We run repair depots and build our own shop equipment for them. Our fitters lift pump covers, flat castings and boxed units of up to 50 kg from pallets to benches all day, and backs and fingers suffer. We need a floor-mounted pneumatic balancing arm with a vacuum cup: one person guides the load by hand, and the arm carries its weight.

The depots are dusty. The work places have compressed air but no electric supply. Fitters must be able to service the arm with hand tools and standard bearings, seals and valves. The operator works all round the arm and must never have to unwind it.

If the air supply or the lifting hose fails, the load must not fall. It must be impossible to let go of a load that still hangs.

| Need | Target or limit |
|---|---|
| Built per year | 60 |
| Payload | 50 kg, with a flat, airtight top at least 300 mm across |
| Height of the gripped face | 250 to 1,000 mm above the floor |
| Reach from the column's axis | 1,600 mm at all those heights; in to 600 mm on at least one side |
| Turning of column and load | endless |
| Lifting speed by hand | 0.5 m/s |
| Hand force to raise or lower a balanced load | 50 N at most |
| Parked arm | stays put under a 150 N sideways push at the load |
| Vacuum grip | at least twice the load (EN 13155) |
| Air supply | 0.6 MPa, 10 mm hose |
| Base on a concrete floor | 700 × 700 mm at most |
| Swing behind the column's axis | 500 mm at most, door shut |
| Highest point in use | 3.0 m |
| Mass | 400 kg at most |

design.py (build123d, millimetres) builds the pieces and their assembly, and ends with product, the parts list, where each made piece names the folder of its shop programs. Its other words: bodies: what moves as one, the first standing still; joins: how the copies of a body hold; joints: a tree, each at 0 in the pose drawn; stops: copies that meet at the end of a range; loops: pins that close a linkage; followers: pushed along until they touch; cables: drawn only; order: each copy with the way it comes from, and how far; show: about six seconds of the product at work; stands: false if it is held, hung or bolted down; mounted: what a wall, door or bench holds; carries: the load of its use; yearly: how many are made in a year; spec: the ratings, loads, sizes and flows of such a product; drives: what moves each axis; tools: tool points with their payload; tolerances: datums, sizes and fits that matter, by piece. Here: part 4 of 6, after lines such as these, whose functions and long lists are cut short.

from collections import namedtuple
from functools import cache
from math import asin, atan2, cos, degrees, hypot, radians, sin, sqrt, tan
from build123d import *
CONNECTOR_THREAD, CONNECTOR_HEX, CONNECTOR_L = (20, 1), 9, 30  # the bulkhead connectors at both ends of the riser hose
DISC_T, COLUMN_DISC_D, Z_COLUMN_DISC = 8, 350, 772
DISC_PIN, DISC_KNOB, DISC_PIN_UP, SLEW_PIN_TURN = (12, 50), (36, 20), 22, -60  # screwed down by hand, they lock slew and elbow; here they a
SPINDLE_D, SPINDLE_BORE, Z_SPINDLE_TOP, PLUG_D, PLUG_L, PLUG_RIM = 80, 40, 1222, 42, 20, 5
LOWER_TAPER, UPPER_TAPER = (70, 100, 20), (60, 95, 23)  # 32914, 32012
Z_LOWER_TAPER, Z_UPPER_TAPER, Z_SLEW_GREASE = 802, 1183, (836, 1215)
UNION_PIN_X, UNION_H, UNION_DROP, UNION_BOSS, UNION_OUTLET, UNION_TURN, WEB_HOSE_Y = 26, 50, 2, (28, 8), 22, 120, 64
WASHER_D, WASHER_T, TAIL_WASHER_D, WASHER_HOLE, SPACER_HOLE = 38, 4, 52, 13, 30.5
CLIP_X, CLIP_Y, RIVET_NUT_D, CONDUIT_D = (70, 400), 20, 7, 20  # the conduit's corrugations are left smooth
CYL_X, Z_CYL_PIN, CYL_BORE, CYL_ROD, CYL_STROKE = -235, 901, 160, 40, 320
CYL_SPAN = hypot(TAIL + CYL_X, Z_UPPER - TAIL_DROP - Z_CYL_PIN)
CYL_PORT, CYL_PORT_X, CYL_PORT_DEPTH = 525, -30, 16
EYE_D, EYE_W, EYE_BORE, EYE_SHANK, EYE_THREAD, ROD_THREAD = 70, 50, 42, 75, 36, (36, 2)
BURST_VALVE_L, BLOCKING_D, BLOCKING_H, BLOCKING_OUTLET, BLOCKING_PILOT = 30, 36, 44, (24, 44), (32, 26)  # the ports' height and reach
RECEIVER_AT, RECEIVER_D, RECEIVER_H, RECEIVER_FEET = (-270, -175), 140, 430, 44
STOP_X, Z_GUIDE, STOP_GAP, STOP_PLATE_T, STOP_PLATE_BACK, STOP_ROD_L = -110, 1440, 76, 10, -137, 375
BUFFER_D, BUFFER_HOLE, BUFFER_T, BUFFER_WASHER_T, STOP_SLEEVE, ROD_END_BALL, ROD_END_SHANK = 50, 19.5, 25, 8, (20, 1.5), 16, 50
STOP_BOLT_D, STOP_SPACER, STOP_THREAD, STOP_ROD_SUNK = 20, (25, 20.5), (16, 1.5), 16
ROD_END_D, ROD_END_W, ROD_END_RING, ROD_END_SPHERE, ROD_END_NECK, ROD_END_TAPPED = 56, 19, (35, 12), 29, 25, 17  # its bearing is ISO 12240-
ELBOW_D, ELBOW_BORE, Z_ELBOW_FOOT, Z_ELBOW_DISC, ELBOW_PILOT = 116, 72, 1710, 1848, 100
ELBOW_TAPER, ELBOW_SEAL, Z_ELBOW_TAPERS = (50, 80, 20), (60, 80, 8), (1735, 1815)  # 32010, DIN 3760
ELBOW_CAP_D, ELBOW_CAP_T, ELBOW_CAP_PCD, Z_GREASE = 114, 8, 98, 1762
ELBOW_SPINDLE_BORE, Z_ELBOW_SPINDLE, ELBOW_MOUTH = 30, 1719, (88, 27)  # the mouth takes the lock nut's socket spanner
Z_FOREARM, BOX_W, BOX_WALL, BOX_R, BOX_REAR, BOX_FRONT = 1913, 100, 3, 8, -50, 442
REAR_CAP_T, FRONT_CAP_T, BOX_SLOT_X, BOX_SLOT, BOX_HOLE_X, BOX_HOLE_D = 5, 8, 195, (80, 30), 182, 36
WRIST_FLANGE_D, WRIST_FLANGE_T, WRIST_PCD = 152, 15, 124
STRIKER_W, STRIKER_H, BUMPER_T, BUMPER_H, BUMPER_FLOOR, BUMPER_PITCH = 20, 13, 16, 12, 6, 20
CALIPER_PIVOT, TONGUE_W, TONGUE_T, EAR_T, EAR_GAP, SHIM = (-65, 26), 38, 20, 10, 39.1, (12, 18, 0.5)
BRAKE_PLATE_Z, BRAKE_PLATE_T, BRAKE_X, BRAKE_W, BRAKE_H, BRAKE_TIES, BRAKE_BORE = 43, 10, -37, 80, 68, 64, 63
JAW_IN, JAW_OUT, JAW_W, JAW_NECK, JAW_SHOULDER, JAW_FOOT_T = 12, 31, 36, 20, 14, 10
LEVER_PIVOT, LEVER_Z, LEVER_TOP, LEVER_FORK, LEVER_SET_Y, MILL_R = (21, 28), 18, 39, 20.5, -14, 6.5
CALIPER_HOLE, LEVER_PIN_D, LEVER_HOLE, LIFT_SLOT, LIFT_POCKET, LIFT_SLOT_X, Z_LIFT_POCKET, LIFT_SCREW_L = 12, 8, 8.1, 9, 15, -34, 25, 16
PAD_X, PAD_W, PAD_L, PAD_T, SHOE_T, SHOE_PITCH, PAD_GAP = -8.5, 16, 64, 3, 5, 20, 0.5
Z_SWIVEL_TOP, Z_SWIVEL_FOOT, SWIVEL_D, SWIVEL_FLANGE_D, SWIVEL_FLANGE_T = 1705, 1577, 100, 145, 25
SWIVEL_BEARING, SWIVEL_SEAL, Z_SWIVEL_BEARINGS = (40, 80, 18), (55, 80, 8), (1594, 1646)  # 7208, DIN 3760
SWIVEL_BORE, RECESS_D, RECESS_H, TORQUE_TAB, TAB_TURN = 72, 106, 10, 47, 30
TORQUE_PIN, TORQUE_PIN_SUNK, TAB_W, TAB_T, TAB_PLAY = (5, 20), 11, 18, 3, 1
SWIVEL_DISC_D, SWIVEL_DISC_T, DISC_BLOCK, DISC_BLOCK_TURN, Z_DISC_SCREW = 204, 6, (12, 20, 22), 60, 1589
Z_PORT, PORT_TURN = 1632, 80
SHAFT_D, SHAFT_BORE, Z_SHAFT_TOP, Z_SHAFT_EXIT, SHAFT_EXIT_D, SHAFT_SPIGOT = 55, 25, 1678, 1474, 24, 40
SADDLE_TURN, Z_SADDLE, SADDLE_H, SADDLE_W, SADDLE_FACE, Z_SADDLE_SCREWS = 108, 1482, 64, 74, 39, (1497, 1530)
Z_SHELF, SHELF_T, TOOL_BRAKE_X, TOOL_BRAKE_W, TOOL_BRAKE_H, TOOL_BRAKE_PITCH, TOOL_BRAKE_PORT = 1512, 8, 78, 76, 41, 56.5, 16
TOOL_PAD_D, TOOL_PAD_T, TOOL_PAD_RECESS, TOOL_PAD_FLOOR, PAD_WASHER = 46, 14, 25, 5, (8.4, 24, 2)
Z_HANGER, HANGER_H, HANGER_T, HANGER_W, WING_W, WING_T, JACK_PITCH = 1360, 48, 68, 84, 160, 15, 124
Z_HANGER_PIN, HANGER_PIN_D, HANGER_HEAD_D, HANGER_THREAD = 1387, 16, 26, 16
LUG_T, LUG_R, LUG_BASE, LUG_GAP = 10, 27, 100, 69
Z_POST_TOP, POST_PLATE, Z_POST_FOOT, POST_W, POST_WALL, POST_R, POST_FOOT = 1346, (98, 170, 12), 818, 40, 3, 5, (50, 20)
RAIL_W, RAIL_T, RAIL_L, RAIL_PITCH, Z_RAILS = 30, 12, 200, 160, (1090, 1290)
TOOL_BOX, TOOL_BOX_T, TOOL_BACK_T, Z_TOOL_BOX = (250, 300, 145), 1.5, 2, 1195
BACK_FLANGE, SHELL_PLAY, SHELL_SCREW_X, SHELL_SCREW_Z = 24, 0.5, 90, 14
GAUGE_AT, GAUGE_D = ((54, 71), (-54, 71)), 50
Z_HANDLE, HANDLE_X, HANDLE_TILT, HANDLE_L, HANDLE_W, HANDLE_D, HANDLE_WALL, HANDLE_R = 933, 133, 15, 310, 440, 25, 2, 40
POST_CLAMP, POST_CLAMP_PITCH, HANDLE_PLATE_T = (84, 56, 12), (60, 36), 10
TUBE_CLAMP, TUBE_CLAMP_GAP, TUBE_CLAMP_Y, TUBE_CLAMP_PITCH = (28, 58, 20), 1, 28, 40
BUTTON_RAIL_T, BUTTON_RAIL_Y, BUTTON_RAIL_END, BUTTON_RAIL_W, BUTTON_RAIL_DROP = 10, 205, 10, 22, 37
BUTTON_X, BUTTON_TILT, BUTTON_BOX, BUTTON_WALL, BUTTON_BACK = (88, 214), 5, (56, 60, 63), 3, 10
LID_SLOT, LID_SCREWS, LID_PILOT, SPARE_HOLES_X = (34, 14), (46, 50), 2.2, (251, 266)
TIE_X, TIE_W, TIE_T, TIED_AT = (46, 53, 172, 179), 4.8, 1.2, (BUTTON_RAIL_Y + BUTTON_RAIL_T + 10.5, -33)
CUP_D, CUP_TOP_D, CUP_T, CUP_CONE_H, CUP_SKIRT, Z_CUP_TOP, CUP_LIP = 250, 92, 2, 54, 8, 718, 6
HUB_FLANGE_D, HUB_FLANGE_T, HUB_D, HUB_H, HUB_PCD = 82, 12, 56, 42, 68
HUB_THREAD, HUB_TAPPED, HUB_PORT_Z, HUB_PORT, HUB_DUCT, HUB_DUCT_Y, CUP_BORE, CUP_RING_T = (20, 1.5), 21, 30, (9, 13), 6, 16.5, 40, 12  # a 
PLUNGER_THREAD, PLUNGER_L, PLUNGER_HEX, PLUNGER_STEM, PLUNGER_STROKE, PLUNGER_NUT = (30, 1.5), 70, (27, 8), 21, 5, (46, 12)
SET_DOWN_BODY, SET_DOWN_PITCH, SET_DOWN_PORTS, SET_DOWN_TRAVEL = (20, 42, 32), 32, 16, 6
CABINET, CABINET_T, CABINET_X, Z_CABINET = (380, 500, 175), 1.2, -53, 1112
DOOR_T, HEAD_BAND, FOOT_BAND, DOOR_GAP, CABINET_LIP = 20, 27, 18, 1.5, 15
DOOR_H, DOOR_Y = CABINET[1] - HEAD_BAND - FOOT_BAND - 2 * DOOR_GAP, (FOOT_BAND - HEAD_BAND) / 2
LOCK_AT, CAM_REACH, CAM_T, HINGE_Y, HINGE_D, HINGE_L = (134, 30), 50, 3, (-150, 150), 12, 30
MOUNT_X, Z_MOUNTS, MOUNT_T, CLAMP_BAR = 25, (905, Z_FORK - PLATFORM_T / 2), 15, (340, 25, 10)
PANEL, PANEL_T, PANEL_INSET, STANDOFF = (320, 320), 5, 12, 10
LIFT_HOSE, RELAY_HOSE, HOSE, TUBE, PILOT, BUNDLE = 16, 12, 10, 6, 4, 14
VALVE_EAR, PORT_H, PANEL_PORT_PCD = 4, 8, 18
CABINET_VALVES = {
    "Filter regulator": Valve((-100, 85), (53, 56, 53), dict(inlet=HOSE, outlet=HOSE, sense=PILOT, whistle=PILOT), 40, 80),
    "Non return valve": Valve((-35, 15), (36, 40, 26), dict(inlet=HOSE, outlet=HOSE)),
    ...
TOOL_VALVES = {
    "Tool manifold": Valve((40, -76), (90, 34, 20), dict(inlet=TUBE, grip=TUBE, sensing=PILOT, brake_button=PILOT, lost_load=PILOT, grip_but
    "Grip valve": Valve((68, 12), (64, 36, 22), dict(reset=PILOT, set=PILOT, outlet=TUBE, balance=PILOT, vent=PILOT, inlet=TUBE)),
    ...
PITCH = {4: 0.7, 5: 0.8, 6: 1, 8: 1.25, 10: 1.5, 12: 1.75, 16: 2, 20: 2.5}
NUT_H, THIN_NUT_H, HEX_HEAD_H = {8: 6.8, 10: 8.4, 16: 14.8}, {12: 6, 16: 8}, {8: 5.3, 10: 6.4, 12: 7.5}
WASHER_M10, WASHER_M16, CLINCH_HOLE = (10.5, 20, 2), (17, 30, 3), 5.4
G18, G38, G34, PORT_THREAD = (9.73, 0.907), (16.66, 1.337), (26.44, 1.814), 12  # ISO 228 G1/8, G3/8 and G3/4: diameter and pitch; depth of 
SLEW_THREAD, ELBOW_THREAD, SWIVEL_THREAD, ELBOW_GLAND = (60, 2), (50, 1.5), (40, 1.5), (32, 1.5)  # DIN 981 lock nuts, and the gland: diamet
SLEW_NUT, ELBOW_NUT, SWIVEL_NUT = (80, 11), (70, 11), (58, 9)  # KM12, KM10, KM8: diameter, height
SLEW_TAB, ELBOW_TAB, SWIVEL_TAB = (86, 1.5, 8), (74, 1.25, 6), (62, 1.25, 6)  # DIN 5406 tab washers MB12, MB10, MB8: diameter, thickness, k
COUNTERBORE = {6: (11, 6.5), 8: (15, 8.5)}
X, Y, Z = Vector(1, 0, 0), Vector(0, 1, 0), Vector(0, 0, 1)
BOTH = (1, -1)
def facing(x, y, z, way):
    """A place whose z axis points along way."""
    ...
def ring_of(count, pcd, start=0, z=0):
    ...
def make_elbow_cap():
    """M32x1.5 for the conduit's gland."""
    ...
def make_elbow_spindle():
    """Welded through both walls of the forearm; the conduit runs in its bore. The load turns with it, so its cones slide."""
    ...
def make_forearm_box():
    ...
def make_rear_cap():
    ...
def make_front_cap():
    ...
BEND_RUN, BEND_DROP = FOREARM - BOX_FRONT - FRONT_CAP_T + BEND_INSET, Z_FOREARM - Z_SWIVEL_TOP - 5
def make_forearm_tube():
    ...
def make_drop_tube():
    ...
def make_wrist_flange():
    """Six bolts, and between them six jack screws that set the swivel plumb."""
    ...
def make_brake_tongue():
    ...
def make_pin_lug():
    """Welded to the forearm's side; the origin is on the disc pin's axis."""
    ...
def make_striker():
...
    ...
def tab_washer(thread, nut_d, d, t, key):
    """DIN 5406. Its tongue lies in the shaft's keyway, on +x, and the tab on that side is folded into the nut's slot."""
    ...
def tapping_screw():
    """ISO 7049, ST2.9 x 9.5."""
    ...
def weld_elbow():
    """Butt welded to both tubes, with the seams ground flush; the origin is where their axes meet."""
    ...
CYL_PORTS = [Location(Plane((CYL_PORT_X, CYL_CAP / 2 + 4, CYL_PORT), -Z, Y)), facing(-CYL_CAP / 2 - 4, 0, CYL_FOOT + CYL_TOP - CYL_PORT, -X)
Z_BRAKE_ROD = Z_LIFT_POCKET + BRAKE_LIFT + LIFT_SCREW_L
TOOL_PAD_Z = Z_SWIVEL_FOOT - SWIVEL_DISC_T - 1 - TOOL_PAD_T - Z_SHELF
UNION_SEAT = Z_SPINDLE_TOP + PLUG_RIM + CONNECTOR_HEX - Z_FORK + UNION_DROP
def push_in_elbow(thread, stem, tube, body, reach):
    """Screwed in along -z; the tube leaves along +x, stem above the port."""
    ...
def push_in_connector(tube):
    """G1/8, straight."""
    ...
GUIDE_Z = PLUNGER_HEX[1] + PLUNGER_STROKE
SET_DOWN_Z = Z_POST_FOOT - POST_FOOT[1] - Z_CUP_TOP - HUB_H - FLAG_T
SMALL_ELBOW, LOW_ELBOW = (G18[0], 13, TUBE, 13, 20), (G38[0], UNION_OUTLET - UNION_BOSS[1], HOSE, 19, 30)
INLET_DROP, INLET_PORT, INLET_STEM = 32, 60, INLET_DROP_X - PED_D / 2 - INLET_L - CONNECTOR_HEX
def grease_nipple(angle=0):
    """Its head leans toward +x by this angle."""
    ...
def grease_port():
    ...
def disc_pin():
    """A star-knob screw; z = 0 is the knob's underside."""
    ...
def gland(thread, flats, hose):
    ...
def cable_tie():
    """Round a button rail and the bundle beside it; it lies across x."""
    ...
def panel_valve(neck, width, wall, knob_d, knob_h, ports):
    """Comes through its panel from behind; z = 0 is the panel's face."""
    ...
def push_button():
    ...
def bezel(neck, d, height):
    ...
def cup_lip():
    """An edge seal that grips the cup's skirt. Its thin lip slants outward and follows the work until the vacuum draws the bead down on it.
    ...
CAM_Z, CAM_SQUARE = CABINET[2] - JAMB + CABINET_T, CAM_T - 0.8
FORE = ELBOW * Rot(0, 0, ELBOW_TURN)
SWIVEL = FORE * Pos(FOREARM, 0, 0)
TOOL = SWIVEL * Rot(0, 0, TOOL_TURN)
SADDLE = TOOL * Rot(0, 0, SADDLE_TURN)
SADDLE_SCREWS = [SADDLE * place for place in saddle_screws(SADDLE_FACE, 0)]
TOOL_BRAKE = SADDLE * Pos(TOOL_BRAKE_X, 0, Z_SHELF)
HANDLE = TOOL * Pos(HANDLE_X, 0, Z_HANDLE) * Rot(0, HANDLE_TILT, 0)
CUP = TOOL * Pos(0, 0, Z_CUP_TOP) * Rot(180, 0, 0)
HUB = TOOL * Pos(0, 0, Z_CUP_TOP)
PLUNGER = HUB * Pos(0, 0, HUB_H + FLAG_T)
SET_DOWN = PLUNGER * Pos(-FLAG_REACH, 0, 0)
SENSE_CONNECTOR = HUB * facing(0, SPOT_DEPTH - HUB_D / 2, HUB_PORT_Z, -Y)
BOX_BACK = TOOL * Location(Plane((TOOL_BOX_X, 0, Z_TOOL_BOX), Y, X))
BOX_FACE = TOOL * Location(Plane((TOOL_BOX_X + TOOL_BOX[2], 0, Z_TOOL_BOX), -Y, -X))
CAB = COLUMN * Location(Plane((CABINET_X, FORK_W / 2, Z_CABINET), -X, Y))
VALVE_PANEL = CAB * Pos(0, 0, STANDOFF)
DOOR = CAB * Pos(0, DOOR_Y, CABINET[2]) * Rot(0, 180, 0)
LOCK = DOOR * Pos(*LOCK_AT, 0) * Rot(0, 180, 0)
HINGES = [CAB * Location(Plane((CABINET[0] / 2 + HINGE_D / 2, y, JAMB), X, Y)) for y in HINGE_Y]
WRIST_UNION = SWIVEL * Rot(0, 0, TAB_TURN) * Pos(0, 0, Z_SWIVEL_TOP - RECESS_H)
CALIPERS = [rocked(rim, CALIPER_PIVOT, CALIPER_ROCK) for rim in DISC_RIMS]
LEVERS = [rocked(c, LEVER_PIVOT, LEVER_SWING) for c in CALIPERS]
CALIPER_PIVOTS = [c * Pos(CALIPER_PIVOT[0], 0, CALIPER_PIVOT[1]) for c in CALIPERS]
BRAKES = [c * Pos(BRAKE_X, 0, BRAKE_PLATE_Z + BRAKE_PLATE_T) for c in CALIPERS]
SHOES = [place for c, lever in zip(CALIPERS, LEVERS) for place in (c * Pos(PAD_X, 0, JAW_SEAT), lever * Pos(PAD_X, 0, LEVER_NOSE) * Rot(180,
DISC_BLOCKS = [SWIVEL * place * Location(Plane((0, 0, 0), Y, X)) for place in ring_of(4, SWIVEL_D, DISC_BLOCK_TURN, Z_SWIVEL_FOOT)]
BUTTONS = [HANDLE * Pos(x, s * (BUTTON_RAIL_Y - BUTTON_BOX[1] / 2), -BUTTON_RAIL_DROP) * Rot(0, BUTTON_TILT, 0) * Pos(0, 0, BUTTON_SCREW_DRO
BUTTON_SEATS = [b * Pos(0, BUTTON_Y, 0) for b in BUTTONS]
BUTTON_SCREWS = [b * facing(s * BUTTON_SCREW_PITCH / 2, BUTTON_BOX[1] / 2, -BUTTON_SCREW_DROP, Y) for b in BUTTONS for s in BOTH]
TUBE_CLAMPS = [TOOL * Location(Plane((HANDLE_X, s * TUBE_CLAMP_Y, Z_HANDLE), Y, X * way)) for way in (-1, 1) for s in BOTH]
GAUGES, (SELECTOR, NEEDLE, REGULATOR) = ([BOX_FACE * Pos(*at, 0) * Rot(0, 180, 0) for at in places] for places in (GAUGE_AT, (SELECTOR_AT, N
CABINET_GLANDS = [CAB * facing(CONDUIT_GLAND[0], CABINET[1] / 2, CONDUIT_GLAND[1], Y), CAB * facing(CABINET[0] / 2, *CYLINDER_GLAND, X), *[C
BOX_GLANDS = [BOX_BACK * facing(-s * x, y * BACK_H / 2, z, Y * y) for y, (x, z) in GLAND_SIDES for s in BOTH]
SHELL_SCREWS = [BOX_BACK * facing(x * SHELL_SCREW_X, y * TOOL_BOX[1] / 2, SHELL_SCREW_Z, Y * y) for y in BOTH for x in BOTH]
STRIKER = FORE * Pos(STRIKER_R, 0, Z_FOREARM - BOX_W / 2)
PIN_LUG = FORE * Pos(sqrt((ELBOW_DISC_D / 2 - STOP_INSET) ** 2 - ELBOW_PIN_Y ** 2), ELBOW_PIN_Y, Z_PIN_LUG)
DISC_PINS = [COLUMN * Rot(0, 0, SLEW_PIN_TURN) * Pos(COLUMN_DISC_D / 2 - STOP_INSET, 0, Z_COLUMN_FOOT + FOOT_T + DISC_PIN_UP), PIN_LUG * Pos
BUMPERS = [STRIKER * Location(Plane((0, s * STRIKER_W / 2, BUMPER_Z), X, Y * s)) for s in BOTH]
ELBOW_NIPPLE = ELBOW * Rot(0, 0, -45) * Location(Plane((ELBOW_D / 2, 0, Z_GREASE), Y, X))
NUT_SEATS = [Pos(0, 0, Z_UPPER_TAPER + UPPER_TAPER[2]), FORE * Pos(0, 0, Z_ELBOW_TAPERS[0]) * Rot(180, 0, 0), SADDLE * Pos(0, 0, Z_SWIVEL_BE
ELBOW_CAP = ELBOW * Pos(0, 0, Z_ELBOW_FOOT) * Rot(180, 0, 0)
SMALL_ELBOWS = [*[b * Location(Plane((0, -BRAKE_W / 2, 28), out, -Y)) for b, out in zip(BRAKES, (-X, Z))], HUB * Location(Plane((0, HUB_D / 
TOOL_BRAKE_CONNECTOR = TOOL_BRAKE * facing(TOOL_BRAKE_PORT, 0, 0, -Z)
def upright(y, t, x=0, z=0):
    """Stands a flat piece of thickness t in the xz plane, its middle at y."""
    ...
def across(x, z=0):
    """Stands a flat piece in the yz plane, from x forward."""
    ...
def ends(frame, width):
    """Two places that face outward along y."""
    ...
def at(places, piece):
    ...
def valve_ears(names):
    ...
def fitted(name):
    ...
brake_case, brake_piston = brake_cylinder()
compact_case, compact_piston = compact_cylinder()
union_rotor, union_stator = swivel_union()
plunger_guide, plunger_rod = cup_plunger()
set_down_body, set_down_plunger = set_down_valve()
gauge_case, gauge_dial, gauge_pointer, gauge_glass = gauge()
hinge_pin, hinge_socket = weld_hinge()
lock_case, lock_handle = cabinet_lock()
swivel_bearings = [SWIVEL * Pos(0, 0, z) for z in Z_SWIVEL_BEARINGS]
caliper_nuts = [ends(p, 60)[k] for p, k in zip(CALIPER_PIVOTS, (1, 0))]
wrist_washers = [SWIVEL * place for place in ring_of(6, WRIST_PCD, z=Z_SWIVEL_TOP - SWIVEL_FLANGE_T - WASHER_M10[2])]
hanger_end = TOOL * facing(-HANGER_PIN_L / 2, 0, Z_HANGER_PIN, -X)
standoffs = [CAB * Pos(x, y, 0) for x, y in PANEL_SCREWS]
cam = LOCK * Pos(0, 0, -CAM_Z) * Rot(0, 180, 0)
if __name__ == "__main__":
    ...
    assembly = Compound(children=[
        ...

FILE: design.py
        NUT_SEATS[1] * Pos(0, 0, ELBOW_TAB[1]) * lock_nut(ELBOW_THREAD[0], *ELBOW_NUT),  # Elbow lock nut-1
        ELBOW_NIPPLE * grease_nipple(45),  # Grease nipple-1
        ELBOW_CAP * make_elbow_cap(),  # Elbow cap-1
        *at([ELBOW_CAP * place for place in ring_of(4, ELBOW_CAP_PCD, 45, ELBOW_CAP_T)], sunk_screw(5, 16)),  # Elbow cap screw
        ELBOW_CAP * Pos(0, 0, ELBOW_CAP_T) * gland(ELBOW_GLAND[0], 40, CONDUIT_D),  # Elbow gland-1
        FORE * Pos(0, 0, Z_ELBOW_SPINDLE) * make_elbow_spindle(),  # Elbow spindle-1
        FORE * Pos(0, 0, Z_FOREARM) * make_forearm_box(),  # Forearm box-1
        FORE * across(BOX_REAR - REAR_CAP_T, Z_FOREARM) * make_rear_cap(),  # Rear cap-1
        FORE * across(BOX_FRONT, Z_FOREARM) * make_front_cap(),  # Front cap-1
        SWIVEL * across(-BEND_RUN, Z_FOREARM) * make_forearm_tube(),  # Forearm tube-1
        SWIVEL * Pos(0, 0, Z_FOREARM) * weld_elbow(),  # Forearm bend-1
        SWIVEL * Pos(0, 0, Z_FOREARM - BEND_DROP) * make_drop_tube(),  # Drop tube-1
        SWIVEL * Pos(0, 0, Z_SWIVEL_TOP) * make_wrist_flange(),  # Wrist flange-1
        FORE * Pos(BOX_REAR - REAR_CAP_T, 0, Z_ELBOW_DISC + CALIPER_PIVOT[1] - TONGUE_T / 2) * Rot(0, 0, 180) * make_brake_tongue(),  # Brake tongue-1
        STRIKER * make_striker(),  # Striker-1
        PIN_LUG * make_pin_lug(),  # Pin lug-1
        *at(DISC_PINS, disc_pin()),  # Disc pin
        *at(BUMPERS, make_elbow_bumper()),  # Elbow bumper
        *at([b * Pos(s * BUMPER_PITCH / 2, 0, BUMPER_FLOOR) for b in BUMPERS for s in BOTH], cap_screw(4, 12)),  # Bumper screw
        *at([c * Pos(0, 0, BRAKE_PLATE_Z) for c in CALIPERS], make_brake_plate()),  # Caliper plate
        *at([c * upright(s * (EAR_GAP + EAR_T) / 2, EAR_T) for c in CALIPERS for s in BOTH], make_brake_ear()),  # Caliper ear
        *at(CALIPERS, make_brake_jaw()),  # Caliper hook
        *at(LEVERS, make_brake_lever()),  # Caliper lever
        *at([lever * facing(LEVER_PIVOT[0], -JAW_W / 2, LEVER_PIVOT[1], Y) for lever in LEVERS], dowel(LEVER_PIN_D, JAW_W)),  # Lever pin
        *at([lever * facing(JAW_OUT, LEVER_SET_Y, LEVER_PIVOT[1], X) for lever in LEVERS], set_screw(4, 6)),  # Lever set screw
        *at(SHOES, make_brake_shoe()),  # Brake shoe
        *at([shoe * Pos(0, 0, SHOE_T) for shoe in SHOES], make_brake_pad()),  # Brake pad
        *at([c * facing(PAD_X, s * SHOE_PITCH / 2, JAW_SEAT - JAW_FOOT_T, -Z) for c in CALIPERS for s in BOTH], sunk_screw(5, 14)),  # Pad screw
        *at([lever * Pos(PAD_X, s * SHOE_PITCH / 2, LEVER_TOP) for lever in LEVERS for s in BOTH], sunk_screw(5, 35)),  # Lever pad screw
        *at(BRAKES, brake_case),  # Brake cylinder case
        *at(BRAKES, brake_piston),  # Brake cylinder piston
        *at([b * Pos(x * BRAKE_TIES / 2, y * BRAKE_TIES / 2, BRAKE_H - COUNTERBORE[6][1]) for b in BRAKES for x in BOTH for y in BOTH], cap_screw(6, 70)),  # Brake tie screw
        *at([c * facing(BRAKE_X, 0, Z_BRAKE_ROD, -Z) for c in CALIPERS], shoulder_screw(8, LIFT_SCREW_L)),  # Lever lift screw
        *at([end * Rot(180, 0, 0) for p in CALIPER_PIVOTS for end in ends(p, EAR_GAP)], plain_ring(*SHIM)),  # Caliper shim
        *at([place * Rot(180, 0, 0) for place in caliper_nuts], shoulder_screw(12, 60)),  # Caliper bolt
        *at(caliper_nuts, nylon_nut(10)),  # Caliper nut
        *at(SMALL_ELBOWS, push_in_elbow(*SMALL_ELBOW)),  # Tube elbow
        SWIVEL * Pos(0, 0, Z_SWIVEL_FOOT) * make_swivel_housing(),  # Swivel housing-1
        *at([SWIVEL * place for place in ring_of(6, WRIST_PCD, z=Z_SWIVEL_TOP + WRIST_FLANGE_T)], hex_bolt(10, 55)),  # Wrist bolt
        *at(wrist_washers, plain_ring(*WASHER_M10)),  # Wrist washer
        *at([w * Pos(0, 0, -NUT_H[10]) for w in wrist_washers], full_nut(10)),  # Wrist nut
        *at([SWIVEL * place for place in ring_of(6, WRIST_PCD, 30, Z_SWIVEL_TOP + 30)], hex_bolt(8, 30)),  # Wrist jack screw
        *at(swivel_bearings, ball_bearing(*SWIVEL_BEARING)[0]),  # Swivel bearing inner ring
        *at(swivel_bearings, ball_bearing(*SWIVEL_BEARING)[1]),  # Swivel bearing outer ring
        SWIVEL * Pos(0, 0, Z_SWIVEL_FOOT) * shaft_seal(*SWIVEL_SEAL),  # Swivel seal-1
        NUT_SEATS[2] * tab_washer(SWIVEL_THREAD[0], SWIVEL_NUT[0], *SWIVEL_TAB),  # Swivel tab washer-1
        NUT_SEATS[2] * Pos(0, 0, SWIVEL_TAB[1]) * lock_nut(SWIVEL_THREAD[0], *SWIVEL_NUT),  # Swivel lock nut-1
        SWIVEL * Pos(0, 0, Z_SWIVEL_FOOT - SWIVEL_DISC_T) * make_swivel_disc(),  # Swivel brake disc-1
        *at(DISC_BLOCKS, make_disc_block()),  # Disc block
        *at([b * Pos(0, Z_DISC_SCREW - Z_SWIVEL_FOOT, DISC_BLOCK[0]) for b in DISC_BLOCKS], cap_screw(6, 20)),  # Disc block screw
        SWIVEL * Rot(0, 0, PORT_TURN) * facing(SWIVEL_D / 2, 0, Z_PORT, X) * grease_port(),  # Grease port-1
        SADDLE * Pos(0, 0, Z_SWIVEL_TOP - RECESS_H) * union_rotor,  # Swivel union rotor-1
        WRIST_UNION * union_stator,  # Swivel union stator-1
        WRIST_UNION * Pos(TORQUE_TAB, 0, -TORQUE_PIN_SUNK) * plain_ring(3, *TORQUE_PIN),  # Torque pin-1
        SADDLE * Pos(0, 0, Z_HANGER + HANGER_H) * make_swivel_shaft(),  # Swivel shaft-1
        SADDLE * Pos(0, 0, Z_SADDLE) * make_brake_saddle(),  # Brake saddle-1
        SADDLE * facing(3 - SHAFT_D / 2, 0, Z_SHAFT_EXIT, X) * plain_ring(CONDUIT_D, SHAFT_EXIT_D + 0.4, 11),  # Conduit grommet-1
        *at(SADDLE_SCREWS, cap_screw(8, 20)),  # Saddle screw
        TOOL_BRAKE * compact_case,  # Tool brake cylinder case-1
        TOOL_BRAKE * compact_piston,  # Tool brake cylinder piston-1
        TOOL_BRAKE_CONNECTOR * push_in_connector(TUBE),  # Tool brake connector-1
        *at([TOOL_BRAKE * facing(x * TOOL_BRAKE_PITCH / 2, y * TOOL_BRAKE_PITCH / 2, -SHELF_T, -Z) for x in BOTH for y in BOTH], cap_screw(6, 16)),  # Tool brake screw
        TOOL_BRAKE * Pos(0, 0, TOOL_PAD_Z) * make_tool_pad(),  # Tool brake pad-1
        TOOL_BRAKE * Pos(0, 0, TOOL_PAD_Z + TOOL_PAD_FLOOR) * plain_ring(*PAD_WASHER),  # Tool pad washer-1
        TOOL_BRAKE * Pos(0, 0, TOOL_PAD_Z + TOOL_PAD_FLOOR + PAD_WASHER[2]) * button_screw(8, 16),  # Tool pad screw-1
        TOOL * Pos(0, 0, Z_HANGER) * make_hanger_block(),  # Hanger block-1
        TOOL * facing(HANGER_PIN_L / 2, 0, Z_HANGER_PIN, X) * make_hanger_pin(),  # Hanger pin-1
        hanger_end * make_hanger_washer(),  # Hanger washer-1

        hanger_end * Pos(0, 0, WASHER_T) * cap_screw(8, 16),  # Hanger screw-1
        *at([TOOL * Pos(0, s * JACK_PITCH / 2, Z_POST_TOP + 50) for s in BOTH], hex_bolt(12, 50)),  # Tilt jack screw
        *at([TOOL * Pos(0, s * JACK_PITCH / 2, Z_HANGER - THIN_NUT_H[12]) for s in BOTH], thin_nut(12)),  # Tilt lock nut
        *at([TOOL * across(s * (LUG_GAP + LUG_T) / 2 - LUG_T / 2, Z_POST_TOP) for s in BOTH], make_hanger_lug()),  # Hanger lug
        TOOL * Pos(0, 0, Z_POST_TOP - POST_PLATE[2]) * make_post_plate(),  # Post plate-1
        TOOL * Pos(0, 0, Z_POST_FOOT) * make_post(),  # Post-1
        TOOL * Pos(0, 0, Z_POST_FOOT - POST_FOOT[1]) * make_post_foot(),  # Post foot-1
        *at([TOOL * Pos((POST_W + RAIL_W) / 2, 0, z) * Rot(90, 0, 0) for z in Z_RAILS], make_box_rail()),  # Box rail
        BOX_BACK * make_tool_box_back(),  # Tool box back-1
        *at([BOX_BACK * Pos(s * RAIL_PITCH / 2, z - Z_TOOL_BOX, TOOL_BACK_T) for s in BOTH for z in Z_RAILS], cap_screw(6, 10)),  # Box back screw
        BOX_FACE * make_tool_box(),  # Tool box-1
        *at(SHELL_SCREWS, button_screw(4, 8)),  # Tool box screw
        *at([s * facing(0, 0, -TOOL_BOX_T - SHELL_PLAY - TOOL_BACK_T, -Z) for s in SHELL_SCREWS] + [s * facing(0, 0, -TOOL_BACK_T, -Z) for s in valve_ears(TOOL_VALVES)], clinch_nut()),  # Clinch nut
        GAUGES[0] * gauge_case,  # Vacuum gauge case-1
        GAUGES[0] * gauge_dial,  # Vacuum gauge dial-1
        GAUGES[0] * gauge_pointer,  # Vacuum gauge pointer-1
        GAUGES[0] * gauge_glass,  # Vacuum gauge glass-1
        GAUGES[1] * gauge_case,  # Gauge case-1
        GAUGES[1] * gauge_dial,  # Gauge dial-1
        GAUGES[1] * gauge_pointer,  # Gauge pointer-1
        GAUGES[1] * gauge_glass,  # Gauge glass-1
        *at([g * facing(0, 0, -TOOL_BOX_T, -Z) for g in GAUGES], bezel(GAUGE_D, 60, 6)),  # Gauge ring nut
        SELECTOR * panel_valve(22, 30, TOOL_BOX_T, 21, 16, (PILOT,) * 3),  # Brake selector-1
        SELECTOR * bezel(22, 31, 7),  # Selector ring nut-1
        NEEDLE * panel_valve(16, 28, TOOL_BOX_T, 13, 20, (PILOT,) * 2),  # Needle valve-1
        NEEDLE * bezel(16, 28, 6),  # Needle ring nut-1
        REGULATOR * panel_valve(30, 46, TOOL_BOX_T, 29, 43, (PILOT,) * 3),  # Load regulator-1
        REGULATOR * bezel(30, 39, 7),  # Regulator ring nut-1
        fitted("Tool manifold"),  # Tool manifold-1
        fitted("Grip valve"),  # Grip valve-1
        fitted("Vacuum ejector"),  # Vacuum ejector-1
        fitted("Vacuum manifold"),  # Vacuum manifold-1
        fitted("Vacuum filter"),  # Vacuum filter-1
        fitted("Tool brake tee"),  # Tool brake tee-1
        fitted("Vacuum sensing valve"),  # Vacuum sensing valve-1
        fitted("Lost load valve"),  # Lost load valve-1
        fitted("Balance latch"),  # Balance latch-1
        fitted("Set down tee"),  # Set down tee-1
        *at([s * Pos(0, 0, VALVE_EAR) for s in valve_ears(TOOL_VALVES)], cap_screw(4, 8)),  # Tool valve screw
        TOOL * across(POST_W / 2, Z_HANDLE) * make_front_clamp_plate(),  # Front clamp plate-1
        TOOL * across(-POST_W / 2 - POST_CLAMP[2], Z_HANDLE) * make_rear_clamp_plate(),  # Rear clamp plate-1
        *at([TOOL * facing(-POST_W / 2 - POST_CLAMP[2], y * POST_CLAMP_PITCH[0] / 2, Z_HANDLE + z * POST_CLAMP_PITCH[1] / 2, -X) for y in BOTH for z in BOTH], cap_screw(8, 65)),  # Post clamp screw
        TOOL * across(POST_W / 2 + POST_CLAMP[2], Z_HANDLE) * make_handle_arm(),  # Handle arm-1
        TOOL * across(HANDLE_PLATE_X, Z_HANDLE) * make_handle_plate(),  # Handle plate-1
        *at(TUBE_CLAMPS, make_tube_clamp()),  # Tube clamp
        *at([c * Pos(0, s * TUBE_CLAMP_PITCH / 2, TUBE_CLAMP[2] - COUNTERBORE[6][1]) for c in TUBE_CLAMPS[2:] for s in BOTH], cap_screw(6, 45)),  # Tube clamp screw
        *at([HANDLE, HANDLE * Rot(180, 0, 0)], make_handle_half()),  # Handle half
        *at([HANDLE * upright(s * (BUTTON_RAIL_Y + BUTTON_RAIL_T / 2), BUTTON_RAIL_T) for s in BOTH], make_button_rail()),  # Button rail
        *at([HANDLE * Pos(x, 0, 0) for x in TIE_X], cable_tie()),  # Cable tie
        *at(BUTTONS, make_button_box()),  # Button box
        *at([b * Pos(0, 0, -BUTTON_BOX[2]) for b in BUTTONS], make_button_lid()),  # Button lid
        *at([b * facing(x * LID_SCREWS[0] / 2, y * LID_SCREWS[1] / 2, -BUTTON_BOX[2] - BUTTON_WALL, -Z) for b in BUTTONS for x in BOTH for y in BOTH], tapping_screw()),  # Button lid screw
        *at(BUTTON_SCREWS, heat_set_insert()),  # Button box insert
        *at([s * Pos(0, 0, BUTTON_RAIL_T) for s in BUTTON_SCREWS], button_screw(5, 16)),  # Button box screw
        *at(BUTTON_SEATS, panel_valve(22, 30, BUTTON_WALL, 0, 0, (PILOT,) * 2)),  # Button valve
        *at(BUTTON_SEATS, bezel(22, 30, 10)),  # Button bezel
        *at(BUTTON_SEATS[:2], push_button()),  # Black button
        *at(BUTTON_SEATS[2:], push_button()),  # Red button
        HUB * make_cup_hub(),  # Cup hub-1
        SENSE_CONNECTOR * push_in_connector(PILOT),  # Sense connector-1
        HUB * Pos(0, 0, HUB_H) * make_valve_flag(),  # Valve flag-1
        PLUNGER * plunger_rod,  # Cup plunger rod-1
        PLUNGER * plunger_guide,  # Cup plunger guide-1
        PLUNGER * Pos(0, 0, SET_DOWN_Z - PLUNGER_NUT[1]) * nut(PLUNGER_THREAD[0], *PLUNGER_NUT),  # Cup lock nut-1
        SET_DOWN * set_down_body,  # Set down valve-1
        SET_DOWN * set_down_plunger,  # Set down plunger-1
        *at([SET_DOWN * facing(-SET_DOWN_BODY[0] / 2, s * SET_DOWN_PITCH / 2, SET_DOWN_Z + POST_FOOT[1] / 2, -X) for s in BOTH], cap_screw(4, 30)),  # Set down valve screw
        CUP * make_suction_cup(),  # Suction cup-1
        CUP * Pos(0, 0, CUP_T) * make_cup_ring(),  # Cup ring-1
        CUP * cup_lip(),  # Cup lip seal-1
        *at([HUB * place for place in ring_of(4, HUB_PCD, 45, HUB_FLANGE_T)], cap_screw(5, 20)),  # Cup screw
        CAB * make_cabinet(),  # Cabinet-1
        *at([CAB * Location(Plane((s * (CABINET[0] / 2 - CABINET_T), DOOR_Y, JAMB - CABINET_LIP), Z, X * -s)) for s in BOTH], make_cabinet_jamb()),  # Cabinet jamb
        *at([CAB * Pos(0, z - Z_CABINET, CABINET_T) for z in Z_MOUNTS], make_cabinet_clamp_bar()),  # Cabinet clamp bar
        *at([CAB * Pos(x, y, CABINET_T + CLAMP_BAR[2]) for x, y in CABINET_SCREWS], cap_screw(8, 25)),  # Cabinet screw
        *at(standoffs, plain_ring(6, 8.7, STANDOFF)),  # Panel standoff
        VALVE_PANEL * make_valve_panel(),  # Valve panel-1
        *at([s * Pos(0, 0, STANDOFF + PANEL_T) for s in standoffs], cap_screw(6, 12)),  # Panel screw
        fitted("Filter regulator"),  # Filter regulator-1
        fitted("Non return valve"),  # Non return valve-1
        fitted("Manifold"),  # Manifold-1
        fitted("Whistle reservoir"),  # Whistle reservoir-1
        fitted("Low pressure valve"),  # Low pressure valve-1
        fitted("Reserve valve"),  # Reserve valve-1
        fitted("Relay regulator"),  # Relay regulator-1
        fitted("Lowering valve"),  # Lowering valve-1
        fitted("Release tee"),  # Release tee-1
        fitted("Blocking shuttle"),  # Blocking shuttle-1
        fitted("Load limiter"),  # Load limiter-1
        fitted("Unloaded regulator"),  # Unloaded regulator-1
        fitted("Balance selector"),  # Balance selector-1
        fitted("Brake valve"),  # Brake valve-1
        fitted("Brake tee"),  # Brake tee-1
        *at([s * Pos(0, 0, VALVE_EAR) for s in valve_ears(CABINET_VALVES)], cap_screw(4, 10)),  # Valve screw
        *at([CABINET_GLANDS[0], BOX_GLANDS[0]], gland(20, 27, CONDUIT_D)),  # Conduit gland
        CABINET_GLANDS[1] * gland(25, 33, LIFT_HOSE),  # Lift gland-1
        CABINET_GLANDS[1] * facing(0, 0, -CABINET_T, -Z) * nut(25, 32, 6),  # Lift gland nut-1
        *at(CABINET_GLANDS[2:4], gland(20, 27, HOSE)),  # Hose gland
        *at([CABINET_GLANDS[4], BOX_GLANDS[1]], gland(20, 27, TUBE)),  # Tube gland
        CABINET_GLANDS[5] * gland(12, 15, PILOT),  # Pilot gland-1
        CABINET_GLANDS[5] * facing(0, 0, -CABINET_T, -Z) * nut(12, 17, 5),  # Pilot gland nut-1
        *at(BOX_GLANDS[2:], gland(20, 27, BUNDLE)),  # Bundle gland
        *at([g * facing(0, 0, -t, -Z) for glands, t in ((CABINET_GLANDS[:1] + CABINET_GLANDS[2:5], CABINET_T), (BOX_GLANDS, TOOL_BACK_T)) for g in glands], nut(20, 26, 6)),  # Gland nut
        DOOR * make_cabinet_door(),  # Cabinet door-1
        *at(HINGES, hinge_pin),  # Hinge pin half
        *at(HINGES, hinge_socket),  # Hinge socket half
        LOCK * lock_case,  # Lock case-1
        LOCK * lock_handle,  # Lock handle-1
        LOCK * facing(0, 0, -CABINET_T, -Z) * nut(22, 27, 5),  # Lock ring nut-1
        cam * make_lock_cam(),  # Lock cam-1
        cam * Pos(0, 0, CAM_T) * button_screw(5, 12),  # Cam screw-1
    ])


# ---------------------------------------------------------------- the product

def point(frame, x=0, y=0, z=0):
    return [round(v, 3) for v in (frame * Pos(x, y, z)).position]


def way(frame, v):
    return [round(c, 6) for c in (frame * Pos(v)).position - frame.position]


def inside(frame, place, x=0, y=0, z=0):
    """A point of place, as seen from frame."""
    return (frame.inverse() * place * Pos(x, y, z)).position


def n(name, *numbers):
    """Copies of a piece: n("Strut", 4) gives the first four, n("Strut", 3, 4) the third to the fourth."""
    first, last = numbers if len(numbers) == 2 else (1, *(numbers or [1]))
    return [f"{name}-{k}" for k in range(first, last + 1)]


def one(*names):
    return [name if name[-1].isdigit() else name + "-1" for name in names]


def thread(male, d, pitch, start, end):
    return {"male": male, "d": d, "pitch": pitch, "from": list(start), "to": list(end)}


def male(d, pitch, z0, z1):
    return thread(True, d, pitch, (0, 0, z0), (0, 0, z1))


def female(d, pitch, z0, z1):
    return thread(False, d, pitch, (0, 0, z0), (0, 0, z1))


def made(material, finish, *names):
    return {name: {"folder": name.lower().replace(" ", "_"), "material": material, "finish": finish} for name in names}


def standard(finish, **sizes):
    return {name.replace("_", " "): {"bought": size, "finish": finish} for name, size in sizes.items()}


def screwed(place, d, pitch, depth):
    return thread(False, d, pitch, point(place), point(place, z=-depth))


def unit(what, material, finish, grams, *threads):
    return {"bought": what, "material": material, "finish": finish, "grams": grams, **({"threads": list(threads)} if threads else {})}


MILD, C45, S355, DC01, ALUMINIUM, FREE_CUTTING = "mild steel S235", "steel C45", "structural steel S355", "steel DC01", "aluminium 6061-T6", "free-cutting steel 11SMnPb30"
YELLOW, BLUE, GREY, ZINC, BLACKENED, BLACK = "#f7df1e paint", "#0b43b5 paint", "#e2e8ea paint", "zinc steel", "blackened steel", "black plastic"
BLUE_TUBE = "#2f6fd0 plastic"
BEARING_STEEL, SCREW_STEEL, NBR, NYLON, ACETAL = "bearing steel 100Cr6", "alloy steel 42CrMo4", "rubber NBR", "PA6", "acetal (POM)"
CYLINDER_NAME = f"low-friction tie-rod pneumatic cylinder, bore {CYL_BORE}, rod {CYL_ROD}, stroke {CYL_STROKE}, short rod end, with rear eye"
BRAKE_NAME, COMPACT_NAME = f"short-stroke pneumatic cylinder, bore {BRAKE_BORE}, stroke 10, spring return", "compact pneumatic cylinder, bore 63, stroke 5, spring return, axial port"
BUTTON_NAME = "pneumatic push-button valve 3/2, 22 mm, spring return"
GAUGE_NAMES = {"Vacuum gauge": "panel vacuum gauge 50 mm, 0 to -100 kPa", "Gauge": "panel pressure gauge 50 mm, 0 to 0.6 MPa"}
GAUGE_PARTS = {"case": ("ABS", BLACK, 60, male(GAUGE_D, 1.5, 0, -12)), "dial": (ALUMINIUM, "white paint", 10), "pointer": (ALUMINIUM, "black paint", 0.2), "glass": ("acrylic", "clear", 3)}
PLUNGER_NAME = f"non-rotating spring plunger for suction cups, M30x1.5, rod M20x1.5, stroke {PLUNGER_STROKE}, spring 30 N, for 2.4 kN"
SET_DOWN_NAME = f"plunger-operated air valve 3/2, normally shut, spring return, which opens at 3 of its {SET_DOWN_TRAVEL} mm, with push-in fittings"

PIECES = {
    **made(MILD, BLUE, "Floor plate", "Pedestal tube", "Strut", "Pedestal flange", "Inlet socket"),
    **made(MILD, YELLOW, "Neck flange", "Neck", "Disc collar", "Lower bearing housing", "Foot plate", "Column tube", "Upper bearing housing", "Platform", "Cylinder rib", "Cabinet bracket",
           "Fork upright", "Fork web", "Fork rib", "Stop bracket", "Column cap", "Link tube", "Fork boss", "Head boss", "Tail plate", "Stop guide", "Head cheek", "Head web", "Elbow housing",
           "Elbow flange", "Elbow cap", "Forearm box", "Rear cap", "Front cap", "Forearm tube", "Drop tube", "Wrist flange", "Brake tongue", "Striker", "Pin lug", "Hanger lug", "Post plate", "Post", "Post foot",
           "Box rail", "Handle half", "Button rail"),
    **made(S355, YELLOW, "Elbow spindle"),
    **made(MILD, ZINC, "Column brake disc", "Elbow brake disc", "Swivel brake disc", "Disc block", "Levelling strip", "Levelling block", "Rod eye", "Caliper plate", "Caliper ear",
           "Brake shoe", "Elbow stop block", "Hanger block", "Front clamp plate", "Rear clamp plate", "Handle arm", "Handle plate", "Cup ring", "Cabinet clamp bar", "Lock cam", "Valve flag"),
    **made(S355, ZINC, "Caliper hook", "Caliper lever"),
    **made("stainless steel 304", "steel", "Stop sleeve"),
    **made(C45, "steel", "Column spindle", "Fork pin", "Head pin", "Tail pin", "Cylinder pin"),
    **made(C45, ZINC, "Swivel shaft", "Hanger pin"),
    **made(FREE_CUTTING, ZINC, "Stop washer", "Stop spacer", "Pin washer", "Hanger washer"),
    **made(FREE_CUTTING, BLACKENED, "Tail washer"),
    **made(ALUMINIUM, "aluminium", "Spindle plug", "Swivel housing", "Brake saddle", "Tube clamp", "Cup hub"),
    **made("aluminium 5052-H32", "aluminium", "Suction cup", "Valve panel"),
    **made(DC01, GREY, "Cabinet", "Cabinet jamb", "Cabinet door", "Tool box", "Tool box back"),
    **made("phenolic laminate", "#8a8478 plastic", "Brake pad", "Tool brake pad"),
    **made(ACETAL, BLACK, "Pivot spacer"),
    **made("TPU", "black rubber", "Stop buffer", "Elbow bumper"),
    **made("PA12", YELLOW, "Button box", "Button lid"),
    **standard(BLACKENED, Flange_screw="ISO4762 M16x45", Collar_screw="ISO4762 M8x25", Column_cap_screw="ISO4762 M6x16", Union_screw="ISO4762 M5x8", Pin_screw="ISO4762 M12x25",
               Block_screw="ISO4762 M8x40", Levelling_screw="ISO4026 M10x40", Clip_screw="ISO4762 M5x12", Receiver_screw="ISO4762 M8x30",
               Stop_nut="ISO4032 M16x1.5", Stop_lock_nut="ISO4035 M16x1.5", Disc_bolt="ISO4017 M10x25", Disc_nut="ISO4032 M10", Elbow_stop_screw="ISO4762 M8x16", Bumper_screw="ISO4762 M4x12", Elbow_cap_screw="ISO10642 M5x16",
               Pad_screw="ISO10642 M5x14", Lever_pad_screw="ISO10642 M5x35", Lever_set_screw="ISO4026 M4x6", Wrist_bolt="ISO4017 M10x55", Wrist_washer="ISO7089 M10", Wrist_nut="ISO4032 M10", Wrist_jack_screw="ISO4017 M8x30",
               Disc_block_screw="ISO4762 M6x20", Saddle_screw="ISO4762 M8x20", Set_down_valve_screw="ISO4762 M4x30",
               Tool_brake_screw="ISO4762 M6x16", Tool_pad_screw="ISO7380 M8x16", Hanger_screw="ISO4762 M8x16", Tilt_jack_screw="ISO4017 M12x50", Tilt_lock_nut="ISO4035 M12",
               Post_clamp_screw="ISO4762 M8x65", Tube_clamp_screw="ISO4762 M6x45", Button_box_screw="ISO7380 M5x16", Cup_screw="ISO4762 M5x20"),
    **standard(ZINC, Anchor_stud="ROD M16x65", Anchor_washer="ISO7089 M16", Anchor_nut="ISO4032 M16", Stop_bolt_nut="ISO7040 M16",
               Lever_pin="ISO2338 8x36", Brake_tie_screw="ISO4762 M6x70", Caliper_nut="ISO7040 M10", Box_back_screw="ISO4762 M6x10", Tool_box_screw="ISO7380 M4x8", Button_lid_screw="TAPPING 2.9x9.5",
               Clinch_nut="CLINCH M4", Tool_valve_screw="ISO4762 M4x8", Cabinet_screw="ISO4762 M8x25", Panel_standoff="STANDOFF M6x10", Panel_screw="ISO4762 M6x12",
               Valve_screw="ISO4762 M4x10", Cam_screw="ISO7380 M5x12"),
    "Button box insert": {"bought": "INSERT M5x8"},
    "Tool pad washer": unit("large washer ISO 7093 for M8", MILD, ZINC, 6),
    "Caliper shim": unit("shim ring DIN 988 12x18x0.5", DC01, "steel", 0.5),
    "Guide bush": unit("polymer plain bush 20x23x30", ACETAL, "grey plastic", 4),
    "Cup lock nut": unit("thin nut DIN 936 M30x1.5", C45, ZINC, 110, female(*PLUNGER_THREAD, 0, PLUNGER_NUT[1])),
    "Cup plunger guide": unit(PLUNGER_NAME, C45, ZINC, 210, male(*PLUNGER_THREAD, GUIDE_Z + 6, GUIDE_Z + PLUNGER_L)),
    "Cup plunger rod": unit(PLUNGER_NAME, C45, "steel", 310, male(*HUB_THREAD, 0, -PLUNGER_STEM)),
    "Set down valve": unit(SET_DOWN_NAME, ALUMINIUM, "aluminium", 80),
    "Set down plunger": unit(SET_DOWN_NAME, "stainless steel 303", "steel", 6),
    "Sense connector": unit("push-in connector G1/8, 4 mm", "brass CW617N", "nickel", 9, male(*G18, 0, -5.3)),
    "Clip rivet nut": unit("flush rivet nut M5", MILD, ZINC, 2, female(5, PITCH[5], 0, 12)),  # its upset behind the wall is left off
    "Guide pivot screw": unit("shoulder screw ISO 7379 16x20 M12", SCREW_STEEL, BLACKENED, 82, male(12, PITCH[12], 0, -18)),
    "Stop bolt": unit("shoulder screw ISO 7379 20x100 M16", SCREW_STEEL, BLACKENED, 350, male(16, PITCH[16], 0, -22)),
    "Stop rod": unit(f"threaded rod DIN 976 M16x1.5, class 8.8, {STOP_ROD_L} long", C45, ZINC, 520, male(*STOP_THREAD, 0, -STOP_ROD_L)),
    "Caliper bolt": unit("shoulder screw ISO 7379 12x60 M10", SCREW_STEEL, BLACKENED, 78, male(10, PITCH[10], 0, -16)),
    "Disc pin": unit("star-knob screw M12x50, class 8.8", SCREW_STEEL, BLACKENED, 170, male(12, PITCH[12], 0, -DISC_PIN[1])),
    "Lever lift screw": unit("shoulder screw ISO 7379 8x16 M6", SCREW_STEEL, BLACKENED, 14, male(6, 1, 0, -11)),
    "Lower slew bearing cone": unit("tapered roller bearing 32914", BEARING_STEEL, "steel", 330),
    "Lower slew bearing cup": unit("tapered roller bearing 32914", BEARING_STEEL, "steel", 160),
    "Upper slew bearing cone": unit("tapered roller bearing 32012", BEARING_STEEL, "steel", 400),
    "Upper slew bearing cup": unit("tapered roller bearing 32012", BEARING_STEEL, "steel", 190),
    "Elbow bearing cone": unit("tapered roller bearing 32010", BEARING_STEEL, "steel", 250),
    "Elbow bearing cup": unit("tapered roller bearing 32010", BEARING_STEEL, "steel", 120),
    "Fork bearing inner ring": unit("spherical roller bearing 22206, packed with grease", BEARING_STEEL, "steel", 180),
    "Fork bearing outer ring": unit("spherical roller bearing 22206, packed with grease", BEARING_STEEL, "steel", 110),
    "Pivot bearing inner ring": unit("sealed ball bearing 6206-2RS", BEARING_STEEL, "steel", 60),
    "Pivot bearing outer ring": unit("sealed ball bearing 6206-2RS", BEARING_STEEL, "steel", 140),
    "Eye bearing inner ring": unit("spherical plain bearing GE30, PTFE lined", BEARING_STEEL, "chrome", 80),
    "Eye bearing outer ring": unit("spherical plain bearing GE30, PTFE lined", BEARING_STEEL, "steel", 80),
    "Eye circlip": {**unit("circlip DIN 472 47x1.75", "spring steel", BLACKENED, 7), "flexible": True},
    "Swivel bearing inner ring": unit("angular contact ball bearing 7208", BEARING_STEEL, "steel", 120),
    "Swivel bearing outer ring": unit("angular contact ball bearing 7208", BEARING_STEEL, "steel", 250),
    "Slew seal": unit("V-ring seal VL-120", NBR, "black rubber", 14),
    "Elbow seal": unit("radial shaft seal DIN 3760 60x80x8", NBR, "black rubber", 25),
    "Swivel seal": unit("radial shaft seal DIN 3760 55x80x8", NBR, "black rubber", 28),
    "Slew lock nut": unit("bearing lock nut DIN 981 KM12, M60x2", C45, "steel", 160, female(*SLEW_THREAD, 0, SLEW_NUT[1])),
    "Elbow lock nut": unit("bearing lock nut DIN 981 KM10, M50x1.5", C45, "steel", 140, female(*ELBOW_THREAD, 0, ELBOW_NUT[1])),
    "Swivel lock nut": unit("bearing lock nut DIN 981 KM8, M40x1.5", C45, "steel", 85, female(*SWIVEL_THREAD, 0, SWIVEL_NUT[1])),
    "Slew tab washer": unit("tab washer DIN 5406 MB12", DC01, "steel", 25),
    "Elbow tab washer": unit("tab washer DIN 5406 MB10", DC01, "steel", 16),
    "Swivel tab washer": unit("tab washer DIN 5406 MB8", DC01, "steel", 12),
    "Rod lock nut": unit("thin nut DIN 936 M36x2", C45, ZINC, 175, female(*ROD_THREAD, 0, 14)),
    "Lift cylinder barrel": unit(CYLINDER_NAME, ALUMINIUM, "aluminium", 10700, *[screwed(place, *G34, CYL_PORT_DEPTH) for place in CYL_PORTS]),
    "Lift cylinder rod": unit(CYLINDER_NAME, C45, "chrome", 5600, male(*ROD_THREAD, CYL_SPAN - EYE_SHANK + EYE_THREAD - 56, CYL_SPAN - EYE_SHANK + EYE_THREAD)),
    "Brake cylinder case": unit(BRAKE_NAME, ALUMINIUM, "aluminium", 430, thread(False, *G18, (0, -BRAKE_W / 2, 28), (0, 10 - BRAKE_W / 2, 28))),
    "Brake cylinder piston": unit(BRAKE_NAME, ALUMINIUM, "steel", 120, female(6, 1, *[Z_BRAKE_ROD - BRAKE_PLATE_Z - BRAKE_PLATE_T + z for z in (0, 14)])),
    "Tool brake cylinder case": unit(COMPACT_NAME, ALUMINIUM, "aluminium", 420, thread(False, *G18, (TOOL_BRAKE_PORT, 0, 0), (TOOL_BRAKE_PORT, 0, 8)),
                                     *[thread(False, 6, 1, (x * TOOL_BRAKE_PITCH / 2, y * TOOL_BRAKE_PITCH / 2, 0), (x * TOOL_BRAKE_PITCH / 2, y * TOOL_BRAKE_PITCH / 2, 12)) for x in BOTH for y in BOTH]),
    "Tool brake cylinder piston": unit(COMPACT_NAME, ALUMINIUM, "steel", 110, female(8, 1.25, TOOL_PAD_Z, TOOL_PAD_Z - 13)),
    "Column union stem": unit("pneumatic rotary union G3/8, flanged, with hexagon socket", "stainless steel 303", "steel", 100, male(*G38, UNION_SEAT, UNION_SEAT - 9)),
    "Column union body": unit("pneumatic rotary union G3/8, flanged, with hexagon socket", ALUMINIUM, "aluminium", 200, female(*G38, UNION_BOSS[1], UNION_BOSS[1] - PORT_THREAD), screwed(Pos(UNION_PIN_X, 0, 0), 5, PITCH[5], 8)),
    "Union elbow": unit("push-in elbow G3/8, 10 mm", NYLON, BLACK, 30, male(*G38, 0, -9)),
    "Swivel union rotor": unit("pneumatic rotary union, four passages, with plug-in rotor and forked torque tab", "stainless steel 303", "steel", 450),
    "Swivel union stator": unit("pneumatic rotary union, four passages, with plug-in rotor and forked torque tab", ALUMINIUM, "aluminium", 320),
    "Torque pin": unit("slotted spring pin ISO 8752 5x20", "spring steel", BLACKENED, 2),
    "Forearm bend": unit("butt-weld pipe elbow 90 degrees, DN65, 76 x 4, long radius", MILD, YELLOW, 1060),
    "Rod end housing": unit("hydraulic rod end, bore 20, M16x1.5", C45, ZINC, 320, thread(False, *STOP_THREAD, (0, -ROD_END_SHANK, 0), (0, ROD_END_TAPPED - ROD_END_SHANK, 0))),
    "Rod end ball": unit("hydraulic rod end, bore 20, M16x1.5", BEARING_STEEL, "steel", 35),
    "Air receiver": unit("air receiver 5 litres, 10 bar, with drain cock", MILD, YELLOW, 3900, *[thread(False, 8, 1.25, (0, s * RECEIVER_FEET / 2, 0), (0, s * RECEIVER_FEET / 2, 16)) for s in BOTH]),
    "Inlet elbow": unit("pipe elbow G3/8, male both ends", "brass CW617N", "nickel", 90, male(*G38, 0, -9), thread(True, *G38, (INLET_DROP, 0, INLET_STEM), (INLET_DROP + 9, 0, INLET_STEM))),
    "Riser connector": unit("bulkhead connector M20x1, G3/8 female to 10 mm push-in", "brass CW617N", "nickel", 70, male(*CONNECTOR_THREAD, 0, -CONNECTOR_L), female(*G38, CONNECTOR_HEX, CONNECTOR_HEX - 10)),
    "Inlet valve": unit("air shut-off valve G3/8 with 10 mm push-in port", ALUMINIUM, "aluminium", 190, female(*G38, 0, -12)),
    "Supply coupling": unit("quick coupling for 10 mm air hose", "brass CW617N", "nickel", 55),
    "Hose burst valve": unit("adjustable air fuse G3/4, male to female, with reset bleed, sealed to shut at 700 l/min out of the cylinder at 0.23 MPa", ALUMINIUM, "aluminium", 70, male(*G34, 0, -PORT_THREAD),
                             female(*G34, BURST_VALVE_L, BURST_VALVE_L - CYL_PORT_DEPTH)),
    "Blocking valve": unit("pilot-operated air blocking valve, banjo G3/4, 16 mm push-in, open from 0.15 MPa on its pilot, with manual bleed", "brass CW617N", "nickel", 330, male(*G34, 0, -PORT_THREAD)),
    "Tool brake connector": unit("push-in connector G1/8, 6 mm", "brass CW617N", "nickel", 9, male(*G18, 0, -5.3)),
    "Tube elbow": unit("push-in elbow G1/8, 6 mm", NYLON, BLACK, 10, male(*G18, 0, -5.3)),
    "Silencer": unit("sintered air silencer G3/4 with lockable throttle", "brass CW617N", "brass", 80, male(*G34, 0, -12)),
    "Grease nipple": unit("grease nipple DIN 71412 B, M6, 45 degrees", FREE_CUTTING, ZINC, 6, male(6, 1, 0, -6)),
    "Slew grease nipple": unit("grease nipple DIN 71412 A, M6", FREE_CUTTING, ZINC, 3, male(6, 1, 0, -6)),
    "Grease port": unit("grease nipple extension G1/8", "brass CW617N", "nickel", 45, male(*G18, 0, -8)),
    "Elbow gland": unit("conduit gland M32x1.5", "brass CW617N", "nickel", 110, male(*ELBOW_GLAND, 0, -8)),
    **{f"{name} gland": unit(f"gland M20x1.5 for {d} mm", NYLON, "white plastic", 12, male(20, 1.5, 0, -8)) for name, d in (("Conduit", CONDUIT_D), ("Hose", HOSE), ("Tube", TUBE), ("Bundle", BUNDLE))},
    "Gland nut": unit("gland lock nut M20x1.5", NYLON, "white plastic", 2, female(20, 1.5, 0, 6)),
    "Pilot gland": unit(f"gland M12x1.5 for {PILOT} mm", NYLON, "white plastic", 4, male(12, 1.5, 0, -8)),
    "Pilot gland nut": unit("gland lock nut M12x1.5", NYLON, "white plastic", 1, female(12, 1.5, 0, 5)),
    "Lift gland": unit(f"gland M25x1.5 for {LIFT_HOSE} mm", NYLON, "white plastic", 18, male(25, 1.5, 0, -8)),
    "Lift gland nut": unit("gland lock nut M25x1.5", NYLON, "white plastic", 3, female(25, 1.5, 0, 6)),
    "Conduit grommet": unit("rubber sleeve for 20 mm conduit", NBR, "black rubber", 2),
    "Cable tie": unit("cable tie 4.8 mm", NYLON, "white plastic", 1),
    "Conduit clip": unit("conduit P-clip 20 mm", NYLON, "white plastic", 3),
    "Cup lip seal": unit("edge seal profile with sealing lip, for 2 mm sheet, joined to a ring", NBR, "#9a9c9e rubber", 65),
    **{f"{name} {part}": unit(what, *rest) for name, what in GAUGE_NAMES.items() for part, rest in GAUGE_PARTS.items()},
    "Gauge ring nut": unit("ring nut M50x1.5", NYLON, BLACK, 6, female(GAUGE_D, 1.5, 0, 6)),
    "Brake selector": unit("pneumatic selector valve 3/2, 22 mm", NYLON, BLACK, 60, male(22, 1, 0, 7)),
    "Selector ring nut": unit("ring nut M22x1", NYLON, BLACK, 3, female(22, 1, 0, 7)),

    "Needle valve": unit("panel one-way needle valve, 4 mm ports", ALUMINIUM, "nickel", 70, male(16, 1, 0, 7)),
    "Needle ring nut": unit("ring nut M16x1", FREE_CUTTING, BLACKENED, 18, female(16, 1, 0, 6)),
    "Load regulator": unit("panel precision regulator, 0.05 to 0.7 MPa, without bleed, with reverse flow", ALUMINIUM, BLACK, 200, male(30, 1.5, 0, 7)),
    "Regulator ring nut": unit("ring nut M30x1.5", NYLON, BLACK, 4, female(30, 1.5, 0, 7)),
    "Button valve": unit(BUTTON_NAME, NYLON, "grey plastic", 45, male(22, 1, 0, 7)),
    "Black button": unit(BUTTON_NAME, NYLON, BLACK, 4),
    "Red button": unit(BUTTON_NAME, NYLON, "#d8382c plastic", 4),
    "Button bezel": unit("bezel nut M22x1", ALUMINIUM, "chrome", 8, female(22, 1, 0, 10)),
    **{name: unit(what + ", with push-in fittings", ALUMINIUM, "aluminium", grams) for name, (what, grams) in {
        "Tool manifold": ("air manifold, G1/8 through, six M5 outlets", 180),
        "Grip valve": ("air valve 5/2 G1/8 with two air pilots, which keeps its position, one outlet twinned", 150),
        "Vacuum ejector": ("vacuum ejector, nozzle 1.5 mm, with pneumatic air-saving cut-off that holds -55 to -65 kPa, check valve, silencer and pilot-opened vent", 160),
        "Vacuum manifold": ("cross block M5", 55),
        "Vacuum filter": ("in-line vacuum filter G1/8", 110),
        "Vacuum sensing valve": ("vacuum-piloted air valve 5/2, M5, for two supplies, set to -45 kPa, with a 0.5 mm whistle in one outlet", 140),
        "Lost load valve": ("diaphragm-piloted vacuum valve 3/2, M5, normally open, which shuts at -2 kPa", 110),
        "Balance latch": ("air valve 3/2 M5 with two air pilots, which keeps its position, its outlet twinned", 85),
        "Set down tee": ("tee block M5", 40),
        "Tool brake tee": ("tee block G1/8", 45),
        "Filter regulator": ("air filter regulator G3/8 with reverse flow and two gauge ports", 500),
        "Non return valve": ("non-return air valve G3/8", 130),
        "Manifold": ("air manifold, G3/8 through, three outlets", 220),
        "Whistle reservoir": ("air reservoir 0.75 litres, 10 bar, with non-return inlet", 420),
        "Low pressure valve": ("pressure-sensing air valve 3/2 with 0.5 mm whistle, set to 0.45 MPa", 130),
        "Reserve valve": ("pressure-sensing air valve 3/2 G3/8 with two gauge ports, which shuts and vents its outlet under 0.35 MPa", 280),
        "Relay regulator": ("pilot-operated precision air regulator G1/2, relieving, its exhaust throttled to 600 l/min at 0.23 MPa", 750),
        "Lowering valve": ("air-piloted valve 3/2 G1/2, normally open, with exhaust throttle", 320),
        "Release tee": ("tee block M5", 40),
        "Blocking shuttle": ("air shuttle valve M5", 80),
        "Unloaded regulator": ("precision air regulator G1/8", 150),
        "Load limiter": ("tamper-proof air regulator G1/8 with reverse flow, sealed at 0.26 MPa", 150),
        "Balance selector": ("air shuttle valve M5", 80),
        "Brake valve": ("air-piloted valve 3/2 G1/8", 120),
        "Brake tee": ("tee block G1/8", 50)}.items()},
    "Hinge pin half": unit("weld-on lift-off hinge 12 x 60", MILD, GREY, 35),
    "Hinge socket half": unit("weld-on lift-off hinge 12 x 60", MILD, GREY, 28),
    "Lock case": unit("quarter-turn cabinet lock with handle and detent", "zinc", "chrome", 90, male(22, 1.5, 0, -15)),
    "Lock handle": unit("quarter-turn cabinet lock with handle and detent", "zinc", "chrome", 80, female(5, 0.8, -CAM_Z - CAM_SQUARE, 12 - CAM_Z - CAM_SQUARE)),
    "Lock ring nut": unit("lock nut M22x1.5", FREE_CUTTING, ZINC, 10, female(22, 1.5, 0, 5)),
}
PIECES["Cup hub"]["threads"] = [female(*HUB_THREAD, HUB_H, HUB_H - HUB_TAPPED)]
PIECES["Rod eye"]["threads"] = [thread(False, *ROD_THREAD, (0, -EYE_SHANK, 0), (0, EYE_THREAD + 4 - EYE_SHANK, 0))]
PIECES["Column spindle"]["threads"] = [male(*SLEW_THREAD, *[z - Z_COLUMN_DISC + DISC_T for z in (Z_UPPER_TAPER + UPPER_TAPER[2], Z_SPINDLE_TOP)])]
PIECES["Elbow spindle"]["threads"] = [male(*ELBOW_THREAD, 0, Z_ELBOW_TAPERS[0] - Z_ELBOW_SPINDLE)]
PIECES["Swivel shaft"]["threads"] = [male(*SWIVEL_THREAD, *[z - Z_HANGER - HANGER_H for z in (Z_SWIVEL_BEARINGS[1] + SWIVEL_BEARING[2], Z_SHAFT_TOP)])]
PIECES["Post foot"]["threads"] = [female(*PLUNGER_THREAD, 0, POST_FOOT[1])]


def caliper(k):
    """The frame of caliper k, which rocks on its bolt so that both pads bear alike."""
    return [*one(f"Caliper plate-{k}", f"Caliper hook-{k}", f"Brake shoe-{2 * k - 1}", f"Brake pad-{2 * k - 1}", f"Brake cylinder case-{k}", f"Caliper bolt-{k}", f"Caliper nut-{k}", f"Tube elbow-{k}"),
            *[copy for name in ("Caliper ear", "Caliper shim", "Pad screw") for copy in n(name, 2 * k - 1, 2 * k)], *n("Brake tie screw", 4 * k - 3, 4 * k)]
